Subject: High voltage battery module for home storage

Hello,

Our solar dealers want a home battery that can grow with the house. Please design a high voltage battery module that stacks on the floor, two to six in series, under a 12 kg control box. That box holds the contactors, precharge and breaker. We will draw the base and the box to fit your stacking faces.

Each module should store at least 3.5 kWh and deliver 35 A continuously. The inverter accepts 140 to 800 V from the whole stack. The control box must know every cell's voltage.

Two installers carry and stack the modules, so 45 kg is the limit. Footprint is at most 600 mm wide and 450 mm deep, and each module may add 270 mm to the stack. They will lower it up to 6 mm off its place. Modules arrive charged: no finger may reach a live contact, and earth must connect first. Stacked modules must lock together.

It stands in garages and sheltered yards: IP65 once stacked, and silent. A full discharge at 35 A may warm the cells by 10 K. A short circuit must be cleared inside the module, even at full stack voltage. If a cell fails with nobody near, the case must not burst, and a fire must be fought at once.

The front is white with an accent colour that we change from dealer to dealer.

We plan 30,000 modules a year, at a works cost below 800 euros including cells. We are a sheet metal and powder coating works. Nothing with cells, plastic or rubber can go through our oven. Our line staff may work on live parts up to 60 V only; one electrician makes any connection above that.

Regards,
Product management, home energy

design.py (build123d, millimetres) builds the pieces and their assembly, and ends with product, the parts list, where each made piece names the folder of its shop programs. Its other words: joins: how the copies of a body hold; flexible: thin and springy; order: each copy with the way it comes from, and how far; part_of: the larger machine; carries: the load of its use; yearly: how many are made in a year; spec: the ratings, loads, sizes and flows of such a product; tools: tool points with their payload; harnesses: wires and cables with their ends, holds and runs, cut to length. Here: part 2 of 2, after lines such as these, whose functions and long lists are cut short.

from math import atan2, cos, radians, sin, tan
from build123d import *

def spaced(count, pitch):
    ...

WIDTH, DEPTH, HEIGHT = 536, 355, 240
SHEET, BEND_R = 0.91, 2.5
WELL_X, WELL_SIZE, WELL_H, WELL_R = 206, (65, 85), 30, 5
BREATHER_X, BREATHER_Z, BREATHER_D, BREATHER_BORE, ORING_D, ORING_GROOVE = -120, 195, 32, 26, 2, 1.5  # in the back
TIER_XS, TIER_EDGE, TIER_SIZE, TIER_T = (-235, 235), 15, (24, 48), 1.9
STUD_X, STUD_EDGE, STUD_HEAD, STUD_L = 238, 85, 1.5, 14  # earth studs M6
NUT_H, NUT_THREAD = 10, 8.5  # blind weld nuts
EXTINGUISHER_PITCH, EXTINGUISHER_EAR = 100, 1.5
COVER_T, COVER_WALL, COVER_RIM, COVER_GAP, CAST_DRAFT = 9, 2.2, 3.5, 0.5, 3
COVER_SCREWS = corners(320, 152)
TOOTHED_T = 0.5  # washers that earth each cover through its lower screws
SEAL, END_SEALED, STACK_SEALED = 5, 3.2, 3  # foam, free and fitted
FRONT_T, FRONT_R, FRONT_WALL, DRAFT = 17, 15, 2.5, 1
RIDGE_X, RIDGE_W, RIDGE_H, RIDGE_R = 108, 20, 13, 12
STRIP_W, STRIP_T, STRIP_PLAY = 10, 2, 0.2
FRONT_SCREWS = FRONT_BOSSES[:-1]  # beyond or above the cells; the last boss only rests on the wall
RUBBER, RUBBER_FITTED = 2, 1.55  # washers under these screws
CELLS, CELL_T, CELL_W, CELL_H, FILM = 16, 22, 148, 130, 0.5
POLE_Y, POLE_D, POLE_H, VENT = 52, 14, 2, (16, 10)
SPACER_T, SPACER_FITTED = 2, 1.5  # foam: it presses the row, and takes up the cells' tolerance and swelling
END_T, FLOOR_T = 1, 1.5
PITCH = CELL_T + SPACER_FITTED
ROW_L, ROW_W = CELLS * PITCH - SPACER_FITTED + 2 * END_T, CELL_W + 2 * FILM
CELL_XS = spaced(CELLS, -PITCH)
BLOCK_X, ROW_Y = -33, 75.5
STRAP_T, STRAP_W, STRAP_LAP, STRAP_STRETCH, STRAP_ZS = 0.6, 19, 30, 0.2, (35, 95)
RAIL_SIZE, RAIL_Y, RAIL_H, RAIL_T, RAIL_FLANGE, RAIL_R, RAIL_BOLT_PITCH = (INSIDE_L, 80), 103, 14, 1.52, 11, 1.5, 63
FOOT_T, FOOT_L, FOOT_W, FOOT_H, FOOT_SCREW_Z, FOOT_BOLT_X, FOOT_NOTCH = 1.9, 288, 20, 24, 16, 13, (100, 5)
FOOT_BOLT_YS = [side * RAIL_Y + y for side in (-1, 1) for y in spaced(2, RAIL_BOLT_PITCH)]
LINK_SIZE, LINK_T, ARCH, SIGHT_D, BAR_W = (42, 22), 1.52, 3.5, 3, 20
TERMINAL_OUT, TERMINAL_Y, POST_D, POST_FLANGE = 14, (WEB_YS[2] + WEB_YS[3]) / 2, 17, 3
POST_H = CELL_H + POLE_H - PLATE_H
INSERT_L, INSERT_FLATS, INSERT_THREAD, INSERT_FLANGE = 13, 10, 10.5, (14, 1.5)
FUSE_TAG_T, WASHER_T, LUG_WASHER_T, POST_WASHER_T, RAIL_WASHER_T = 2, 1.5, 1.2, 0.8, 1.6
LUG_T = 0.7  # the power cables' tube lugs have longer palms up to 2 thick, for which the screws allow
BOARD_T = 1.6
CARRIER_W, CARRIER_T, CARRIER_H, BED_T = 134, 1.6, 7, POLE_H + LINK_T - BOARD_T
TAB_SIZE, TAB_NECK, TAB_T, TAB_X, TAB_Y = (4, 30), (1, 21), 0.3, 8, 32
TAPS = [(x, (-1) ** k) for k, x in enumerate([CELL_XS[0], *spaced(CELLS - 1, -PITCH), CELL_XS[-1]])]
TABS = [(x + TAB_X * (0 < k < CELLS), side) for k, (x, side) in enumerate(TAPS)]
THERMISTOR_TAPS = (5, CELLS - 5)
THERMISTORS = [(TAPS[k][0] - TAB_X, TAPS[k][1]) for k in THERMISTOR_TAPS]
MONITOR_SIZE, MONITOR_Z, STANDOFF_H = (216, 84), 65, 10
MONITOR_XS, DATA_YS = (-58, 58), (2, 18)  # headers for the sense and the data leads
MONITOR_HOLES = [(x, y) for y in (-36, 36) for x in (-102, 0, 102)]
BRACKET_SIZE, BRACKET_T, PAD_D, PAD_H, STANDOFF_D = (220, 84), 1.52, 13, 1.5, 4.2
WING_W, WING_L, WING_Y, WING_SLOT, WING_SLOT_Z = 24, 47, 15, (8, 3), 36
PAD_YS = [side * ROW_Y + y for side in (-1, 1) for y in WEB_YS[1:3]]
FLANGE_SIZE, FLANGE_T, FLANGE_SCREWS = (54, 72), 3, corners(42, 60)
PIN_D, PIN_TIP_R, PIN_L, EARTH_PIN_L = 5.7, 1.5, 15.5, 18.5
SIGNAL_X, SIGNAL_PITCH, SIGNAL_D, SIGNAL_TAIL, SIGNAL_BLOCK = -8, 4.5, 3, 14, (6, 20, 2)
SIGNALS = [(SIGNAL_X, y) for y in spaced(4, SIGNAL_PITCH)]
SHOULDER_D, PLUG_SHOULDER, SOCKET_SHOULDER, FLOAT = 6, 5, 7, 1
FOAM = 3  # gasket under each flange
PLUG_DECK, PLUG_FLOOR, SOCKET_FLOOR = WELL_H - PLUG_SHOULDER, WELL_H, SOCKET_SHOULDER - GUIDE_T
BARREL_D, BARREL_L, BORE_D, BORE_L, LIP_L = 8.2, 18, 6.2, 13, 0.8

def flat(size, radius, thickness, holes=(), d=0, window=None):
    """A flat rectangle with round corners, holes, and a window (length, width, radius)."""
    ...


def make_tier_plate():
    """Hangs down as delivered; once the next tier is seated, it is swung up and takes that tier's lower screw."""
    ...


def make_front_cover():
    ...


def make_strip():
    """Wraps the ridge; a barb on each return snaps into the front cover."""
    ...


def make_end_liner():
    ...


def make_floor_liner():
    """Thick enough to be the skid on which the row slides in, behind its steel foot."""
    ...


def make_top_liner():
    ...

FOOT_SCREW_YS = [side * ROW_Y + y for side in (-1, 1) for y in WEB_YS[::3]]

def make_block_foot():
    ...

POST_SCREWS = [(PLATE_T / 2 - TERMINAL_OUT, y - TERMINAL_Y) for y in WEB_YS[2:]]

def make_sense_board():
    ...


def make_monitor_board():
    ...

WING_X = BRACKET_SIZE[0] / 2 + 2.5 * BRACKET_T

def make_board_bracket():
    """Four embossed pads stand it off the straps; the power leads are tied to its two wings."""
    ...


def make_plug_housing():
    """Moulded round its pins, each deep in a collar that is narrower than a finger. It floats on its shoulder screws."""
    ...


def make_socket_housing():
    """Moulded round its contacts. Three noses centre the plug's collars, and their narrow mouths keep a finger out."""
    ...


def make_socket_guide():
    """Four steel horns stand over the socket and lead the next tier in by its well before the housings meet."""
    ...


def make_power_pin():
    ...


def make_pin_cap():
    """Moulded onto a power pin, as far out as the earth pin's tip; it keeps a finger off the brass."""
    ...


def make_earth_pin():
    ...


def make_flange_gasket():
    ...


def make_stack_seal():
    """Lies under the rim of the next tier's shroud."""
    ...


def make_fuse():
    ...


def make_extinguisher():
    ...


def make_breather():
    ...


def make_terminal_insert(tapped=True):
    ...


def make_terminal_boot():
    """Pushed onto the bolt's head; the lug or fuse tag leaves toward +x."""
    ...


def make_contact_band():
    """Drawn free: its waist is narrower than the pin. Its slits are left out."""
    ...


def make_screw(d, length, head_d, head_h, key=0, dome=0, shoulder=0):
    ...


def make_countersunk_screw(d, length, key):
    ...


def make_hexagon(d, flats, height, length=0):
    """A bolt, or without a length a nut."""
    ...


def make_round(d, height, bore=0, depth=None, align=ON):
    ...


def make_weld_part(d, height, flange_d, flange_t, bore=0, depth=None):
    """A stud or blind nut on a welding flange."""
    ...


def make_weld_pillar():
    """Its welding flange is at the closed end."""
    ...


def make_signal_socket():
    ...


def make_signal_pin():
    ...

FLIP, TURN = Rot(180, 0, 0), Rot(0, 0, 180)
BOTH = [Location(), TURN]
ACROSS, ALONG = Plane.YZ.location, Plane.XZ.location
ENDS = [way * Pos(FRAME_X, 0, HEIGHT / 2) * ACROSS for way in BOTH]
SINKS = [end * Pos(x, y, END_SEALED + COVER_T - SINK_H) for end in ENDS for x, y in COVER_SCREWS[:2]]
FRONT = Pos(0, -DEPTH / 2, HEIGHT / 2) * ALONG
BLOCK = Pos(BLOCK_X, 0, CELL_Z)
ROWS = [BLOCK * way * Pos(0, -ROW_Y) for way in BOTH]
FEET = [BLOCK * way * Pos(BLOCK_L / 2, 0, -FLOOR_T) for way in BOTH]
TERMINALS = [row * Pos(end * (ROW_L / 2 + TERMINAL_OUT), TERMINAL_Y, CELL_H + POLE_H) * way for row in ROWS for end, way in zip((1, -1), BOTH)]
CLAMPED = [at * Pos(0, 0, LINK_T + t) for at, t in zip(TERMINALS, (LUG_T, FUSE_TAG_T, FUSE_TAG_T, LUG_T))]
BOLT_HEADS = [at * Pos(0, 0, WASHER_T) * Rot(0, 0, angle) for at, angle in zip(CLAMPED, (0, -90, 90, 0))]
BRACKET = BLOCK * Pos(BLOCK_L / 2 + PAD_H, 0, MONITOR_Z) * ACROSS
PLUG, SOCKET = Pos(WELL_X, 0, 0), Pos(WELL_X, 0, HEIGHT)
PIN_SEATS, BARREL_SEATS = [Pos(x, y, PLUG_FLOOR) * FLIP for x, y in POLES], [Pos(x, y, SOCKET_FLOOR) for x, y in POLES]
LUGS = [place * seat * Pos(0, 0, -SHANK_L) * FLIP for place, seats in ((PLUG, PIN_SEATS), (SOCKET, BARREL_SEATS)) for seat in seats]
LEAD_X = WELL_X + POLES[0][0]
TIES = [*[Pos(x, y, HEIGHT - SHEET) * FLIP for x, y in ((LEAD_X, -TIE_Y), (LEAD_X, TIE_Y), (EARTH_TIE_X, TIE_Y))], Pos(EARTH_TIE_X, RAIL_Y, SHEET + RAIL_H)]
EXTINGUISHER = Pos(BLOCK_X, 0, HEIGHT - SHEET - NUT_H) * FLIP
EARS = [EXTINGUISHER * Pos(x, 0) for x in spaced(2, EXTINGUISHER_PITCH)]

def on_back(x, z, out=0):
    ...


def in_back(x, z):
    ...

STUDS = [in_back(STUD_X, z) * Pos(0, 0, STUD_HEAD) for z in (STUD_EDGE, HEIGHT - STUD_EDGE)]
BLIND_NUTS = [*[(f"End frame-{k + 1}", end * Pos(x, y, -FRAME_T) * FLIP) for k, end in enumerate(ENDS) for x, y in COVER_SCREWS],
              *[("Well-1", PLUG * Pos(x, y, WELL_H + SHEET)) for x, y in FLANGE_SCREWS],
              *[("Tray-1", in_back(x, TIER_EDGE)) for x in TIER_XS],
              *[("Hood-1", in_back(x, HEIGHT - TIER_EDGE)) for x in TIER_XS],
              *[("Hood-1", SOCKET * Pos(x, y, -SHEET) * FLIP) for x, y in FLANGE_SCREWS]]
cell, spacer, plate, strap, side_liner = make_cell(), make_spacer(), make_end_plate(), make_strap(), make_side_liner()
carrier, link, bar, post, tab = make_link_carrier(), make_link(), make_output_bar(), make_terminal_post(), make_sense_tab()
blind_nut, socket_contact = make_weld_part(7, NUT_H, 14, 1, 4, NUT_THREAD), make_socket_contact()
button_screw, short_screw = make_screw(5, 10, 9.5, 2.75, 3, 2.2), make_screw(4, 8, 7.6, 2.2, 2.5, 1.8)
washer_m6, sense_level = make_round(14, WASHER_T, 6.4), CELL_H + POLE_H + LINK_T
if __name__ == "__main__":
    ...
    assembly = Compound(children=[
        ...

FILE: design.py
        *[end * Pos(x, y, END_SEALED + COVER_T) * make_countersunk_screw(4, 20, 2.5) for end in ENDS for x, y in COVER_SCREWS[2:]],  # Bridge screw
        *[sink * make_round(8, TOOTHED_T, 4.3) for sink in SINKS],  # Cover washer
        *[sink * Pos(0, 0, TOOTHED_T) * make_screw(4, 16, 7.6, 2.2, 2.5, 1.8) for sink in SINKS],  # Cover screw
        FRONT * make_front_cover(),  # Front cover-1
        FRONT * Pos(RIDGE_X - STRIP_W / 2, 0, FRONT_T) * ACROSS * make_strip(),  # Strip-1
        *[FRONT * Pos(x, y, -SHEET) * FLIP * make_round(9, RUBBER, 3.9) for x, y in FRONT_SCREWS],  # Sealing washer
        *[FRONT * Pos(x, y, -SHEET - RUBBER_FITTED) * FLIP * make_screw(3.9, 13, 7.4, 3.2, dome=1.5) for x, y in FRONT_SCREWS],  # Front screw
        *[on_back(x, HEIGHT - 2 * TIER_EDGE) * make_tier_plate() for x in TIER_XS],  # Tier plate
        *[on_back(x, z, out) * make_hexagon(4, 7, 2.8, 8) for z, out in ((HEIGHT - TIER_EDGE, TIER_T), (TIER_EDGE, 0)) for x in TIER_XS],  # Tier screw
        on_back(BREATHER_X, BREATHER_Z) * make_breather(),  # Breather-1
        on_back(BREATHER_X, BREATHER_Z, ORING_GROOVE / 2) * Torus((BREATHER_D + ORING_D) / 2, ORING_D / 2),  # Breather seal-1
        in_back(BREATHER_X, BREATHER_Z) * make_hexagon(BREATHER_D, 41, 7),  # Breather nut-1
        *[ear * Pos(0, 0, -NUT_H) * make_weld_pillar() for ear in EARS],  # Weld pillar
        EXTINGUISHER * make_extinguisher(),  # Extinguisher-1
        *[ear * Pos(0, 0, EXTINGUISHER_EAR) * short_screw for ear in EARS],  # Extinguisher screw
        *[stud * Pos(0, 0, -STUD_HEAD) * make_weld_part(6, STUD_L, 14, STUD_HEAD) for stud in STUDS],  # Earth stud
        *[stud * Pos(0, 0, LUG_T) * washer_m6 for stud in STUDS],  # Earth washer
        *[stud * Pos(0, 0, LUG_T + WASHER_T) * make_hexagon(6, 10, 5.2) for stud in STUDS],  # Earth nut
        *[row * Pos(x, 0) * BOTH[1 - k % 2] * cell for row in ROWS for k, x in enumerate(CELL_XS)],  # Cell
        *[row * Pos(x - SPACER_T / 2, 0, CELL_H / 2) * ACROSS * spacer for row in ROWS for x in spaced(CELLS - 1, -PITCH)],  # Spacer
        *[row * way * Pos(ROW_L / 2 - END_T, 0, CELL_H / 2) * ACROSS * make_end_liner() for row in ROWS for way in BOTH],  # End liner
        *[row * way * Pos(ROW_L / 2, 0) * plate for row in ROWS for way in BOTH],  # End plate
        *[row * way * Pos(0, -CELL_W / 2, CELL_H / 2) * ALONG * side_liner for row in ROWS for way in BOTH],  # Side liner
        *[row * Pos(0, 0, -FLOOR_T) * make_floor_liner() for row in ROWS],  # Floor liner
        *[row * Pos(0, 0, CELL_H + CARRIER_H) * make_top_liner() for row in ROWS],  # Top liner
        *[Pos(row.position) * Pos(0, 0, z) * strap for row in ROWS for z in STRAP_ZS],  # Strap
        *[row * Pos(0, 0, CELL_H) * carrier for row in ROWS],  # Link carrier
        *[row * Pos(x, side * POLE_Y, CELL_H + POLE_H) * link for row in ROWS for x, side in TAPS[1:-1]],  # Link
        *[row * Pos(x, POLE_Y, CELL_H + POLE_H + z) * Rot(0, over, 0) * bar for row in ROWS
          for x, z, over in ((CELL_XS[0], 0, 0), (CELL_XS[-1], LINK_T, 180))],  # Output bar
        Pos(ROWS[0].position) * Pos(0, 0, CELL_H + BED_T) * make_sense_board(),  # Front sense board-1
        Pos(ROWS[1].position) * Pos(0, 0, CELL_H + BED_T) * make_sense_board(),  # Rear sense board-1
        *[row * Pos(x, side * TAB_Y, sense_level) * tab for row in ROWS for x, side in TABS],  # Sense tab
        *[row * Pos(x, side * TAB_Y, sense_level) * flat(TAB_SIZE, 1, 0.5) for row in ROWS for x, side in THERMISTORS],  # Thermistor
        *[at * Pos(0, 0, -POST_H) * post for at in TERMINALS],  # Terminal post
        *[at * make_terminal_insert() for at in TERMINALS],  # Terminal insert
        *[at * Pos(x, y, POST_FLANGE - POST_H) * make_round(9, POST_WASHER_T, 4.3) for at in TERMINALS for x, y in POST_SCREWS],  # Post washer
        *[at * Pos(x, y, POST_FLANGE + POST_WASHER_T - POST_H) * make_screw(4, 12, 7.6, 2.2, 2.5, 1.8) for at in TERMINALS for x, y in POST_SCREWS],  # Post screw
        *[at * washer_m6 for at in CLAMPED],  # Terminal washer
        *[at * make_hexagon(6, 10, 4, 12) for at in BOLT_HEADS],  # Terminal bolt
        *[at * make_terminal_boot() for at in BOLT_HEADS],  # Terminal boot
        BLOCK * Pos(-ROW_L / 2 - TERMINAL_OUT, 0, CELL_H + POLE_H + LINK_T) * make_fuse(),  # Fuse-1
        *[foot * make_block_foot() for foot in FEET],  # Block foot
        *[foot * ACROSS * Pos(y, FLOOR_T + FOOT_SCREW_Z, FOOT_T) * button_screw for foot in FEET for y in FOOT_SCREW_YS],  # Foot screw
        *[foot * Pos(FOOT_BOLT_X, y, FOOT_T) * make_round(12, RAIL_WASHER_T, 6.4) for foot in FEET for y in FOOT_BOLT_YS],  # Rail washer
        *[foot * Pos(FOOT_BOLT_X, y, FOOT_T + RAIL_WASHER_T) * make_hexagon(6, 10, 4, 12) for foot in FEET for y in FOOT_BOLT_YS],  # Rail bolt
        BRACKET * make_board_bracket(),  # Board bracket-1
        *[BRACKET * Pos(y, 0, BRACKET_T - PAD_H) * button_screw for y in PAD_YS],  # Bracket screw
        *[BRACKET * Pos(x, y) * make_round(STANDOFF_D, STANDOFF_H, 3) for x, y in MONITOR_HOLES],  # Standoff
        BRACKET * Pos(0, 0, STANDOFF_H) * make_monitor_board(),  # Monitor board-1
        *[BRACKET * Pos(x, y, STANDOFF_H + BOARD_T) * make_screw(3, 6, 5.6, 2.4, dome=1.2) for x, y in MONITOR_HOLES],  # Board screw
        PLUG * make_plug_housing(),  # Plug housing-1
        *[PLUG * seat * make_power_pin() for seat in PIN_SEATS[::2]],  # Power pin
        *[PLUG * seat * Pos(0, 0, PIN_L) * make_pin_cap() for seat in PIN_SEATS[::2]],  # Pin cap
        PLUG * PIN_SEATS[1] * make_earth_pin(),  # Earth pin-1
        *[PLUG * Pos(x, y, PLUG_DECK) * make_signal_pin() for x, y in SIGNALS],  # Signal pin
        SOCKET * make_socket_housing(),  # Socket housing-1
        *[SOCKET * seat * socket_contact for seat in BARREL_SEATS],  # Socket contact
        *[SOCKET * seat * Pos(0, 0, BARREL_L - LIP_L) * make_contact_band() for seat in BARREL_SEATS],  # Contact band
        *[SOCKET * Pos(x, y, SOCKET_FLOOR) * make_signal_socket() for x, y in SIGNALS],  # Signal socket
        SOCKET * Pos(0, 0, SOCKET_FLOOR) * make_stack_seal(),  # Stack seal-1
        *[place * make_flange_gasket() for place in (PLUG * Pos(0, 0, WELL_H - FOAM), SOCKET)],  # Flange gasket
        SOCKET * Pos(0, 0, SOCKET_FLOOR) * make_socket_guide(),  # Socket guide-1
        *[PLUG * Pos(x, y, PLUG_DECK) * FLIP * make_screw(4, 12, 10, 2.5, 3, 1, PLUG_SHOULDER) for x, y in FLANGE_SCREWS],  # Shoulder screw
        *[SOCKET * Pos(x, y, SOCKET_SHOULDER) * make_screw(4, 14, 10, 2.5, 3, 1, SOCKET_SHOULDER) for x, y in FLANGE_SCREWS],  # Guide screw
        *[lug * Pos(0, 0, LUG_T) * make_round(11, LUG_WASHER_T, 5.3) for lug in LUGS],  # Lug washer
        *[lug * Pos(0, 0, LUG_T + LUG_WASHER_T) * make_screw(5, 10, 8.5, 5, 4) for lug in LUGS],  # Lug screw
    ])


# ---- Product

UP, DOWN, LEFT, RIGHT, FORE, AFT = [0, 0, 1], [0, 0, -1], [-1, 0, 0], [1, 0, 0], [0, -1, 0], [0, 1, 0]


def some(name, count, after=0):
    return [f"{name}-{after + k + 1}" for k in range(count)]


def put(copies, way=None, travel=30):
    step = {"put": [copies] if isinstance(copies, str) else copies}
    return {**step, "from": way, "travel": travel} if way else step


def made(material, finish, *names, **more):
    return {name: {"folder": name.lower().replace(" ", "_"), "material": material, "finish": finish, **more} for name in names}


def bought(what, material, finish, grams, *threads):
    threads = [{"male": male, "d": d, "pitch": pitch, "from": [0, 0, a], "to": [0, 0, b]} for male, d, pitch, a, b in threads]
    return {"bought": what, "material": material, "finish": finish, "grams": grams, "threads": threads}


SENSE_BOARDS = ["Front sense board-1", "Rear sense board-1"]
# both ends of both sense leads have this pin order; GND and TOP feed the chip, apart from its measuring wires
SENSE_PINS = ["TEMP1", "TRET1", "GND", "TEMP2", *[f"CELL{k}" for k in range(CELLS + 1)], "TRET2", "TOP"]
MONITOR_NETS = [[f"{row}_{net}" for net in SENSE_PINS] for row in "AB"]
DATA_NETS = [[f"{port}_P", f"{port}_N", "LOOP_OUT", "LOOP_BACK"] for port in ("DOWN", "UP")]
PINS = ["Power pin-1", "Earth pin-1", "Power pin-2"]


def row_joins(r):
    """Spacers and liners are self-adhesive; bars, links and tabs are laser welded."""
    def own(name, count):
        return some(name, count, r * count)

    cells, tabs, plates, thermistors = own("Cell", CELLS), own("Sense tab", CELLS + 1), own("End plate", 2), own("Thermistor", 2)
    (first, last), end_cells = own("Output bar", 2), cells[::CELLS - 1]
    bars = [first, *own("Link", CELLS - 1), last]
    return [*[[spacer, cells[k + j], "glue"] for k, spacer in enumerate(own("Spacer", CELLS - 1)) for j in (0, 1)],
            *[[liner, copy, "glue"] for liner, *both in zip(own("End liner", 2), end_cells, plates) for copy in both],
            *[[strap, plate, "clamp"] for strap in own("Strap", 2) for plate in plates],  # by the band's tension
            *[[liner, cell, "glue"] for liner in own("Side liner", 2) + own("Floor liner", 1) for cell in end_cells],
            [f"Top liner-{r + 1}", f"Link carrier-{r + 1}", "glue"], [f"Link carrier-{r + 1}", SENSE_BOARDS[r], "stake"],
            *[[bars[k + j], cell, "weld"] for k, cell in enumerate(cells) for j in (0, 1)],
            *[[tab, bar, "weld"] for tab, bar in zip(tabs, bars)],
            *[[thermistor, bars[k], "glue"] for thermistor, k in zip(thermistors, THERMISTOR_TAPS)],
            *[[copy, SENSE_BOARDS[r], "solder"] for copy in tabs + thermistors]]


def row_steps(r):
    def own(name, count):
        return some(name, count, r * count)

    first, *cells = own("Cell", CELLS)
    ends, sides = ([RIGHT, LEFT], [FORE, AFT]) if r == 0 else ([LEFT, RIGHT], [AFT, FORE])
    return [{"group": f"sensing {r + 1}", "steps": [
                put(own("Link", CELLS - 1) + own("Output bar", 2)), put(own("Sense tab", CELLS + 1), UP), put(SENSE_BOARDS[r], DOWN)]},
            *[{"group": group, "steps": [put(insert), put(post, DOWN)]}
              for group, insert, post in zip(own("post", 2), own("Terminal insert", 2), own("Terminal post", 2))],
            {"group": f"row {r + 1}", "steps": [
                put(first), *[put(copy, ends[1]) for pair in zip(own("Spacer", CELLS - 1), cells) for copy in pair],
                *map(put, own("End liner", 2), ends), *map(put, own("End plate", 2), ends), *map(put, own("Side liner", 2), sides),
                put(own("Strap", 2), UP, 120), put(own("Floor liner", 1), DOWN),
                *[put(group, UP) for group in own("@post", 2)], put(own("Post washer", 4), UP), put(own("Post screw", 4), UP, 40),
                put(own("Link carrier", 1), UP), put(f"@sensing {r + 1}", UP), put(own("Thermistor", 2), UP), put(own("Top liner", 1), UP)]}]


def ring(copy, size, place, out):
    return {"on": copy, "by": f"ring M{size}", "at": place.position, "out": out, "row": place.z_axis.direction}


POWER, EARTH, POWER_D, EARTH_D = "16 mm2 silicone 1000 V orange", "6 mm2 green-yellow", 7.6, 4.8


def bridge_tie(k, d):
    return {"tie": f"Tie bridge-{k + 1}", "at": (TIES[k] * Pos(0, 0, RAIL_H + d / 2)).position, "along": AFT}


def wing_tie(side):
    return {"tie": "Board bracket-1", "at": [LEAD_X, side * (WING_X - (BRACKET_T + POWER_D) / 2), BRACKET.position.Z + WING_Y], "along": UP}


def lead(name, net, wire, amps, first, last, *way, **holds):
    return {"name": name, "after": "Guide screw-1", "ends": {"a": first, "b": last}, "holds": holds,
            "runs": [["a", *way, "b"]], "wires": [[net, "a.1", "b.1", wire, amps]]}


def sense_harness(row):
    """The two are alike and wired pin to pin, so that a swap does no harm."""
    y = (-ROW_Y, ROW_Y)[row]
    return {"name": f"Sense {row + 1}", "after": "Board screw-1",
            "ends": {"row": {"board": SENSE_BOARDS[row], "ref": "J1"}, "monitor": {"board": "Monitor board-1", "ref": f"J{row + 1}"}},
            "runs": [{"via": ["row", 125, [181, y, 179], [208, MONITOR_XS[row], 142], "monitor"], "cover": "braid"}],
            "wires": [[net, f"row.{k + 1}", f"monitor.{k + 1}", f"AWG24 PTFE {'white' if 'TEMP' in net or 'TRET' in net else 'orange'}", 0.1]
                      for k, net in enumerate(MONITOR_NETS[row])]}


def data_harness(port, housing, contacts, z, out, length):
    x = WELL_X + SIGNAL_X
    return {"name": f"Data {port + 1}", "after": contacts,
            "ends": {"stack": {"on": contacts, "by": "solder", "at": [x, 0, z], "out": out, "row": AFT, "pitch": SIGNAL_PITCH},
                     "monitor": {"board": "Monitor board-1", "ref": f"J{port + 3}", "after": "Guide screw-1"}},
            "holds": {"barrier": {"by": "glue", "on": housing, "at": [x + 2.5, 0, z + 13 * out[2]], "along": out}},
            "runs": [{"via": ["stack", 13, "barrier", length, "monitor"], "cover": "twisted"}],
            "wires": [[net, f"stack.{k + 1}", f"monitor.{k + 1}", f"AWG24 PTFE {colour}", 0.05]
                      for k, (net, colour) in enumerate(zip(DATA_NETS[port], ("blue", "white", "violet", "grey")))]}


product = {
    "name": "Stackable high voltage battery module, 4.09 kWh",
    "yearly": 30000,
    "part_of": "stacked home storage battery",
    "pieces": {
        **made("steel DC01", "white paint", "Tray", "Hood", "Backing strip", "Well", "Rail", "Hood stiffener", "Tie bridge", "End frame", "Tier plate"),
        **made("mild steel S235", "zinc steel", "Socket guide"),
        **made("aluminium A380", "#d4d5d7 paint", "End cover"),
        **made("steel DC01", "#d4d5d7 paint", "Lifting bridge"),
        **made("PC-ABS V0", "white plastic", "Front cover"),  # this and the strip are of a UV-stabilised grade
        **made("PC-ABS V0", "#0a24e6 plastic", "Strip"),
        **made("foam", "black rubber", "End gasket", "Flange gasket", "Stack seal"),  # self-adhesive closed-cell EPDM
        **made("foam", "black rubber", "Spacer"),  # flame-retardant microcellular polyurethane, 80 kPa as fitted
        **made("PC V0", "black plastic", "End liner", "Side liner", "Floor liner", "Top liner"),
        **made("aluminium 6063-T6", "aluminium", "End plate"),
        **made("stainless steel 304", "stainless steel", "Strap", flexible=True),
        **made("galvanised steel DX51D", "zinc steel", "Block foot"),
        **made("aluminium 5052-H32", "aluminium", "Board bracket"),
        **made("PC-ABS V0", "black plastic", "Link carrier", set=True),
        **made("PC-ABS V0", "black plastic", "Pin cap"),  # no glass fibre, which would scratch the contact bands
        **made("aluminium 1350", "aluminium", "Link"),
        **made("aluminium 1350", "nickel", "Output bar"),  # plated at the bolted end only, bare where welded
        **made("nickel alloy 200", "nickel", "Sense tab"),
        **made("PBT-GF30 V0", "black plastic", "Terminal post", "Plug housing", "Socket housing"),
        **made("FR4", "green", "Front sense board", "Rear sense board", "Monitor board"),
        **made("brass C360", "gold", "Power pin", "Earth pin", "Socket contact"),
        "Contact band": {**bought("louvred crown contact band for a 5.7 pin, 70 A", "beryllium copper", "gold", 0.1), "flexible": True},
        "Thermistor": bought("insulated film NTC thermistor 10k, 30 x 4 x 0.5", "polyimide film", "#c8801e plastic", 0.1),
        "Terminal boot": bought("push-on insulating boot for an M6 terminal", "silicone", "#e8641b plastic", 2),
        "Cell": bought("prismatic LFP cell 3.2 V 40 Ah, 148 x 22 x 130, film wrapped, weld poles", "aluminium 3003-H14", "#2a62b8 plastic", 850),
        "Fuse": bought("battery fuse 63 A 750 V DC 20 kA, M6 tags at 80", "copper", "white", 70),
        "Extinguisher": bought("aerosol extinguisher 10 g with thermal cord", "stainless steel 304", "red paint", 90),
        "Breather": bought("spring relief valve with breather membrane M32 x 1.5, opens at 4 kPa, IP67", "PA6", "black plastic", 16, (True, BREATHER_D, 1.5, 0, -10)),
        "Breather nut": bought("gland lock nut M32 x 1.5", "PA6", "black plastic", 5, (False, BREATHER_D, 1.5, 0, 7)),
        # the signal contacts' barbs, cups and spring leaves are not drawn
        "Signal pin": bought("barbed signal pin contact, size 16, solder cup", "brass", "gold", 1),
        "Signal socket": bought("barbed signal socket contact, size 16, solder cup", "brass", "gold", 1.5),
        "Blind nut": bought("blind weld nut M4 x 10 with ring projection", "mild steel S235", "steel", 3, (False, 4, 0.7, 0, NUT_THREAD)),
        "Weld pillar": bought("flanged weld standoff M4 x 10", "mild steel S235", "steel", 3, (False, 4, 0.7, NUT_H - NUT_THREAD, NUT_H)),
        "Rail nut": bought("square weld nut DIN 928 M6", "mild steel S235", "steel", 3, (False, 6, 1, 0, 5)),
        "Earth stud": bought("flanged earthing weld stud M6 x 14", "mild steel S235", "copper", 4, (True, 6, 1, STUD_HEAD, STUD_L)),
        "Shoulder screw": bought("low head socket shoulder screw M4, shoulder 6 x 5, yellow zinc", "steel", "brass", 3, (True, 4, 0.7, -PLUG_SHOULDER, -12)),
        "Guide screw": bought("low head socket shoulder screw M4, shoulder 6 x 7, yellow zinc", "steel", "brass", 3, (True, 4, 0.7, -SOCKET_SHOULDER, -14)),
        "Breather seal": {"bought": "ORING 32x2", "material": "rubber EPDM"},
        "Sealing washer": bought("rubber sealing washer 3.9 x 9 x 2", "rubber EPDM", "black rubber", 0.1),
        # serrated and conical washers are drawn pressed flat
        "Cover washer": bought("serrated lock washer DIN 6798 A, 4.3 x 8 x 0.5", "spring steel", "zinc steel", 0.1),
        "Lug washer": bought("conical spring washer DIN 6796, 5.3 x 11 x 1.2", "spring steel", "zinc steel", 0.7),
        **{name: bought("conical spring washer DIN 6796, 6.4 x 14 x 1.5", "spring steel", "zinc steel", 1.4) for name in ("Terminal washer", "Earth washer")},
        "Terminal insert": bought("flanged blind hexagon mould-in insert M6 x 13, flange 14, nickel plated", "brass", "nickel", 7, (False, 6, 1, 0, -INSERT_THREAD)),
        # post, foot, bracket, board and extinguisher screws and the rail bolts come with a locking patch
        **{name: {"bought": standard, "finish": "zinc steel"} for name, standard in {
            "Bridge screw": "ISO10642 M4x20", "Cover screw": "ISO7380 M4x16", "Post screw": "ISO7380 M4x12", "Tier screw": "ISO4017 M4x8",
            "Extinguisher screw": "ISO7380 M4x8", "Bracket screw": "ISO7380 M5x10", "Foot screw": "ISO7380 M5x10", "Lug screw": "ISO4762 M5x10",
            "Front screw": "TAPPING 3.9x13", "Board screw": "ISO7045 M3x6", "Rail bolt": "ISO4017 M6x12", "Terminal bolt": "ISO4017 M6x12",
            "Post washer": "ISO7089 M4", "Earth nut": "ISO4032 M6", "Rail washer": "ISO7089 M6", "Standoff": "STANDOFF M3x10"}.items()},
    },
    "joins": [
        # the sleeve, frames and well are laser seam welded, strips, rails, stiffener and tie bridges spot welded, nuts and studs projection welded
        *[[copy, "Tray-1", "weld"] for copy in ("Hood-1", "Well-1", "Earth stud-1", *some("Rail", 2))],
        *[[copy, "Hood-1", "weld"] for copy in ("Earth stud-2", "Hood stiffener-1", *some("Weld pillar", 2), *some("Tie bridge", 3))],
        *[[copy, half, "weld"] for copy in some("Backing strip", 2) + some("End frame", 2) for half in ("Tray-1", "Hood-1")],
        *[[copy, frame, "weld"] for copy in some("Rail", 2) + some("Backing strip", 2) for frame in some("End frame", 2)], ["Tie bridge-4", "Rail-2", "weld"],
        *[[f"Blind nut-{k + 1}", host, "weld"] for k, (host, _) in enumerate(BLIND_NUTS)],
        *[[f"Rail nut-{k + 1}", f"Rail-{k // 4 + 1}", "weld"] for k in range(8)],
        *[[f"End gasket-{k}", f"End frame-{k}", "glue"] for k in (1, 2)],
        ["Flange gasket-1", "Well-1", "glue"], ["Flange gasket-2", "Hood-1", "glue"], ["Stack seal-1", "Socket housing-1", "glue"],
        ["Strip-1", "Front cover-1", "snap"],
        *row_joins(0), *row_joins(1),
        *[[f"Terminal post-{k}", f"Terminal insert-{k}", "overmould"] for k in (1, 2, 3, 4)],
        *[[f"Terminal boot-{k}", f"Terminal bolt-{k}", "press"] for k in (1, 2, 3, 4)],
        *[[copy, "Board bracket-1", "press"] for copy in some("Standoff", 6)],
        *[["Plug housing-1", copy, "overmould"] for copy in PINS],
        *[[f"Pin cap-{k}", f"Power pin-{k}", "overmould"] for k in (1, 2)],
        *[["Socket housing-1", copy, "overmould"] for copy in some("Socket contact", 3)],
        *[[f"Contact band-{k}", f"Socket contact-{k}", "snap"] for k in (1, 2, 3)],
        *[[copy, "Plug housing-1", "press"] for copy in some("Signal pin", 4)],
        *[[copy, "Socket housing-1", "press"] for copy in some("Signal socket", 4)],
    ],
    "order": [
        *[{"group": f"rail {k + 1}", "steps": [put(f"Rail-{k + 1}"), put(some("Rail nut", 4, 4 * k), DOWN), *more]}
          for k, more in enumerate(([], [put("Tie bridge-4", UP)]))],
        *[{"group": f"frame {k + 1}", "steps": [put(f"End frame-{k + 1}"), put(some("Blind nut", 4, 4 * k), way)]} for k, way in enumerate((LEFT, RIGHT))],
        {"group": "well", "steps": [put("Well-1"), put(some("Blind nut", 4, 8), UP)]},
        {"group": "hood", "steps": [put("Hood-1"), put([*some("Blind nut", 2, 14), "Earth stud-2"], FORE),
                                    put([*some("Blind nut", 4, 16), *some("Weld pillar", 2), *some("Tie bridge", 3), "Hood stiffener-1"], DOWN)]},
        put("Tray-1"), put([*some("Blind nut", 2, 12), "Earth stud-1", "Backing strip-1"], FORE), put("Backing strip-2", AFT),
        *[put(group, UP, 140) for group in ("@well", "@rail 1", "@rail 2")], put("@frame 1", RIGHT), put("@frame 2", LEFT), put("@hood", UP, 140),
        put("Front cover-1", FORE), put(some("Sealing washer", 5), AFT), {"put": some("Front screw", 5), "path": [[0, 80, 0], [-WIDTH, 0, 0]]},
        put("Strip-1", FORE),
        put("Breather seal-1", AFT), put("Breather-1", AFT), put("Breather nut-1", FORE), put("Extinguisher-1", DOWN), put(some("Extinguisher screw", 2), DOWN),
        *row_steps(0), *row_steps(1),
        {"group": "bracket", "steps": [put("Board bracket-1"), put(some("Standoff", 6), LEFT)]},
        {"group": "block", "steps": [
            put("@row 1"), put("@row 2", AFT),
            put("Block foot-1", RIGHT), put(some("Foot screw", 4), RIGHT), put("Block foot-2", LEFT), put(some("Foot screw", 4, 4), LEFT),
            put("@bracket", RIGHT), put(some("Bracket screw", 4), RIGHT), put("Monitor board-1", RIGHT), put(some("Board screw", 6), RIGHT)]},
        put("@block", LEFT, 480),
        *[{"put": some(name, 4, 4 * k), "path": [[0, 0, 14], [out, 0, 0]]} for k, out in enumerate((100, -40)) for name in ("Rail washer", "Rail bolt")],
        {"group": "plug", "steps": [put(PINS), put(some("Pin cap", 2), DOWN), put("Plug housing-1", DOWN), put(some("Signal pin", 4), UP, 50)]},
        {"group": "socket", "steps": [put(some("Socket contact", 3)), put("Socket housing-1", UP), put(some("Contact band", 3), UP),
                                      put("Stack seal-1", UP), put(some("Signal socket", 4), DOWN, 50)]},
        put("Flange gasket-1", DOWN), put("@plug", DOWN, 70), put(some("Shoulder screw", 4), DOWN, 40),
        put("Flange gasket-2", UP), put("@socket", UP), put("Socket guide-1", UP), put(some("Guide screw", 4), UP, 40),
        put(some("Lug washer", 3), UP), put(some("Lug screw", 3), UP), put(some("Lug washer", 3, 3), DOWN), put(some("Lug screw", 3, 3), DOWN),
        put(some("Earth washer", 2), FORE), put(some("Earth nut", 2), FORE),
        put(["Terminal washer-1", "Terminal washer-4"], UP), put(["Terminal bolt-1", "Terminal bolt-4"], UP), put(["Terminal boot-1", "Terminal boot-4"], UP),
        put("Fuse-1", LEFT, 50), put(some("Terminal washer", 2, 1), UP), put(some("Terminal bolt", 2, 1), UP),  # the fuse goes in last and joins the rows
        put(some("Terminal boot", 2, 1), UP),
        *[put(copies, way) for k, way in enumerate((RIGHT, LEFT)) for copies in (
            f"End gasket-{k + 1}", f"End cover-{k + 1}", some("Lifting bridge", 2, 2 * k) + some("Cover washer", 2, 2 * k),
            some("Bridge screw", 2, 2 * k) + some("Cover screw", 2, 2 * k))],
        put(some("Tier plate", 2), AFT), put(some("Tier screw", 4), AFT),
    ],
    "harnesses": [
        lead("Minus", "B-", POWER, 40, ring("Output bar-1", 6, TERMINALS[0] * Pos(0, 0, LINK_T), RIGHT), ring("Power pin-2", 5, LUGS[2], AFT),
             215, [220, -20, 153], [226, 60, 148], "wing", 107, wing=wing_tie(1)),
        lead("Plus", "B+", POWER, 40, ring("Output bar-4", 6, TERMINALS[3] * Pos(0, 0, LINK_T), RIGHT), ring("Socket contact-3", 5, LUGS[5], AFT),
             155, [210, 55, 165], [213, 100, 195], "bridge", 33, bridge=bridge_tie(1, POWER_D)),
        lead("Return", "RETURN", POWER, 40, ring("Power pin-1", 5, LUGS[0], FORE), ring("Socket contact-1", 5, LUGS[3], FORE),
             107, "wing", 155, "bridge", 33, wing=wing_tie(-1), bridge=bridge_tie(0, POWER_D)),
        lead("Lower earth", "PE", EARTH, 0, ring("Earth pin-1", 5, LUGS[1], RIGHT), ring("Earth stud-1", 6, STUDS[0], DOWN),
             125, "bridge", 95, bridge=bridge_tie(3, EARTH_D)),
        lead("Upper earth", "PE", EARTH, 0, ring("Socket contact-2", 5, LUGS[4], RIGHT), ring("Earth stud-2", 6, STUDS[1], UP),
             73, "bridge", 145, bridge=bridge_tie(2, EARTH_D)),
        sense_harness(0), sense_harness(1),
        data_harness(0, "Plug housing-1", "Signal pin-2", PLUG_DECK + SIGNAL_TAIL, UP, 46),
        data_harness(1, "Socket housing-1", "Signal socket-2", HEIGHT + SOCKET_FLOOR - SIGNAL_TAIL, DOWN, 145),
    ],
    "spec": {
        "size": [540, 391, 266], "grams": 40000, "volts": 102.4, "amps": 40, "ka": 3.5, "watts_lost": 55, "cooling": "natural",
        "ip": 65,  # only in the stack, with plug and socket mated
        "mates": [["Earth stud-1", "stud M6"], ["Earth stud-2", "stud M6"], ["Breather-1", "gland M32"],
                  ["Hood-1", "gland hole M32", [BREATHER_X, DEPTH / 2, BREATHER_Z], AFT],
                  ["Plug housing-1", "stacking plug"], ["Socket housing-1", "stacking receptacle"], ["Tray-1", "stacking dimples"], ["Hood-1", "stacking bosses"]],
        # it is lifted by hook-on handles at all four bridges
        "swap": {"pull": UP, "grip": "Lifting bridge-1", "release": "screws of the tier plates", "live": False, "tools": True},
    },
    "carries": [{"on": ["Hood-1"], "newtons": 2100}],  # five tiers and the control box; they bear only where walls and end frames back the hood
}
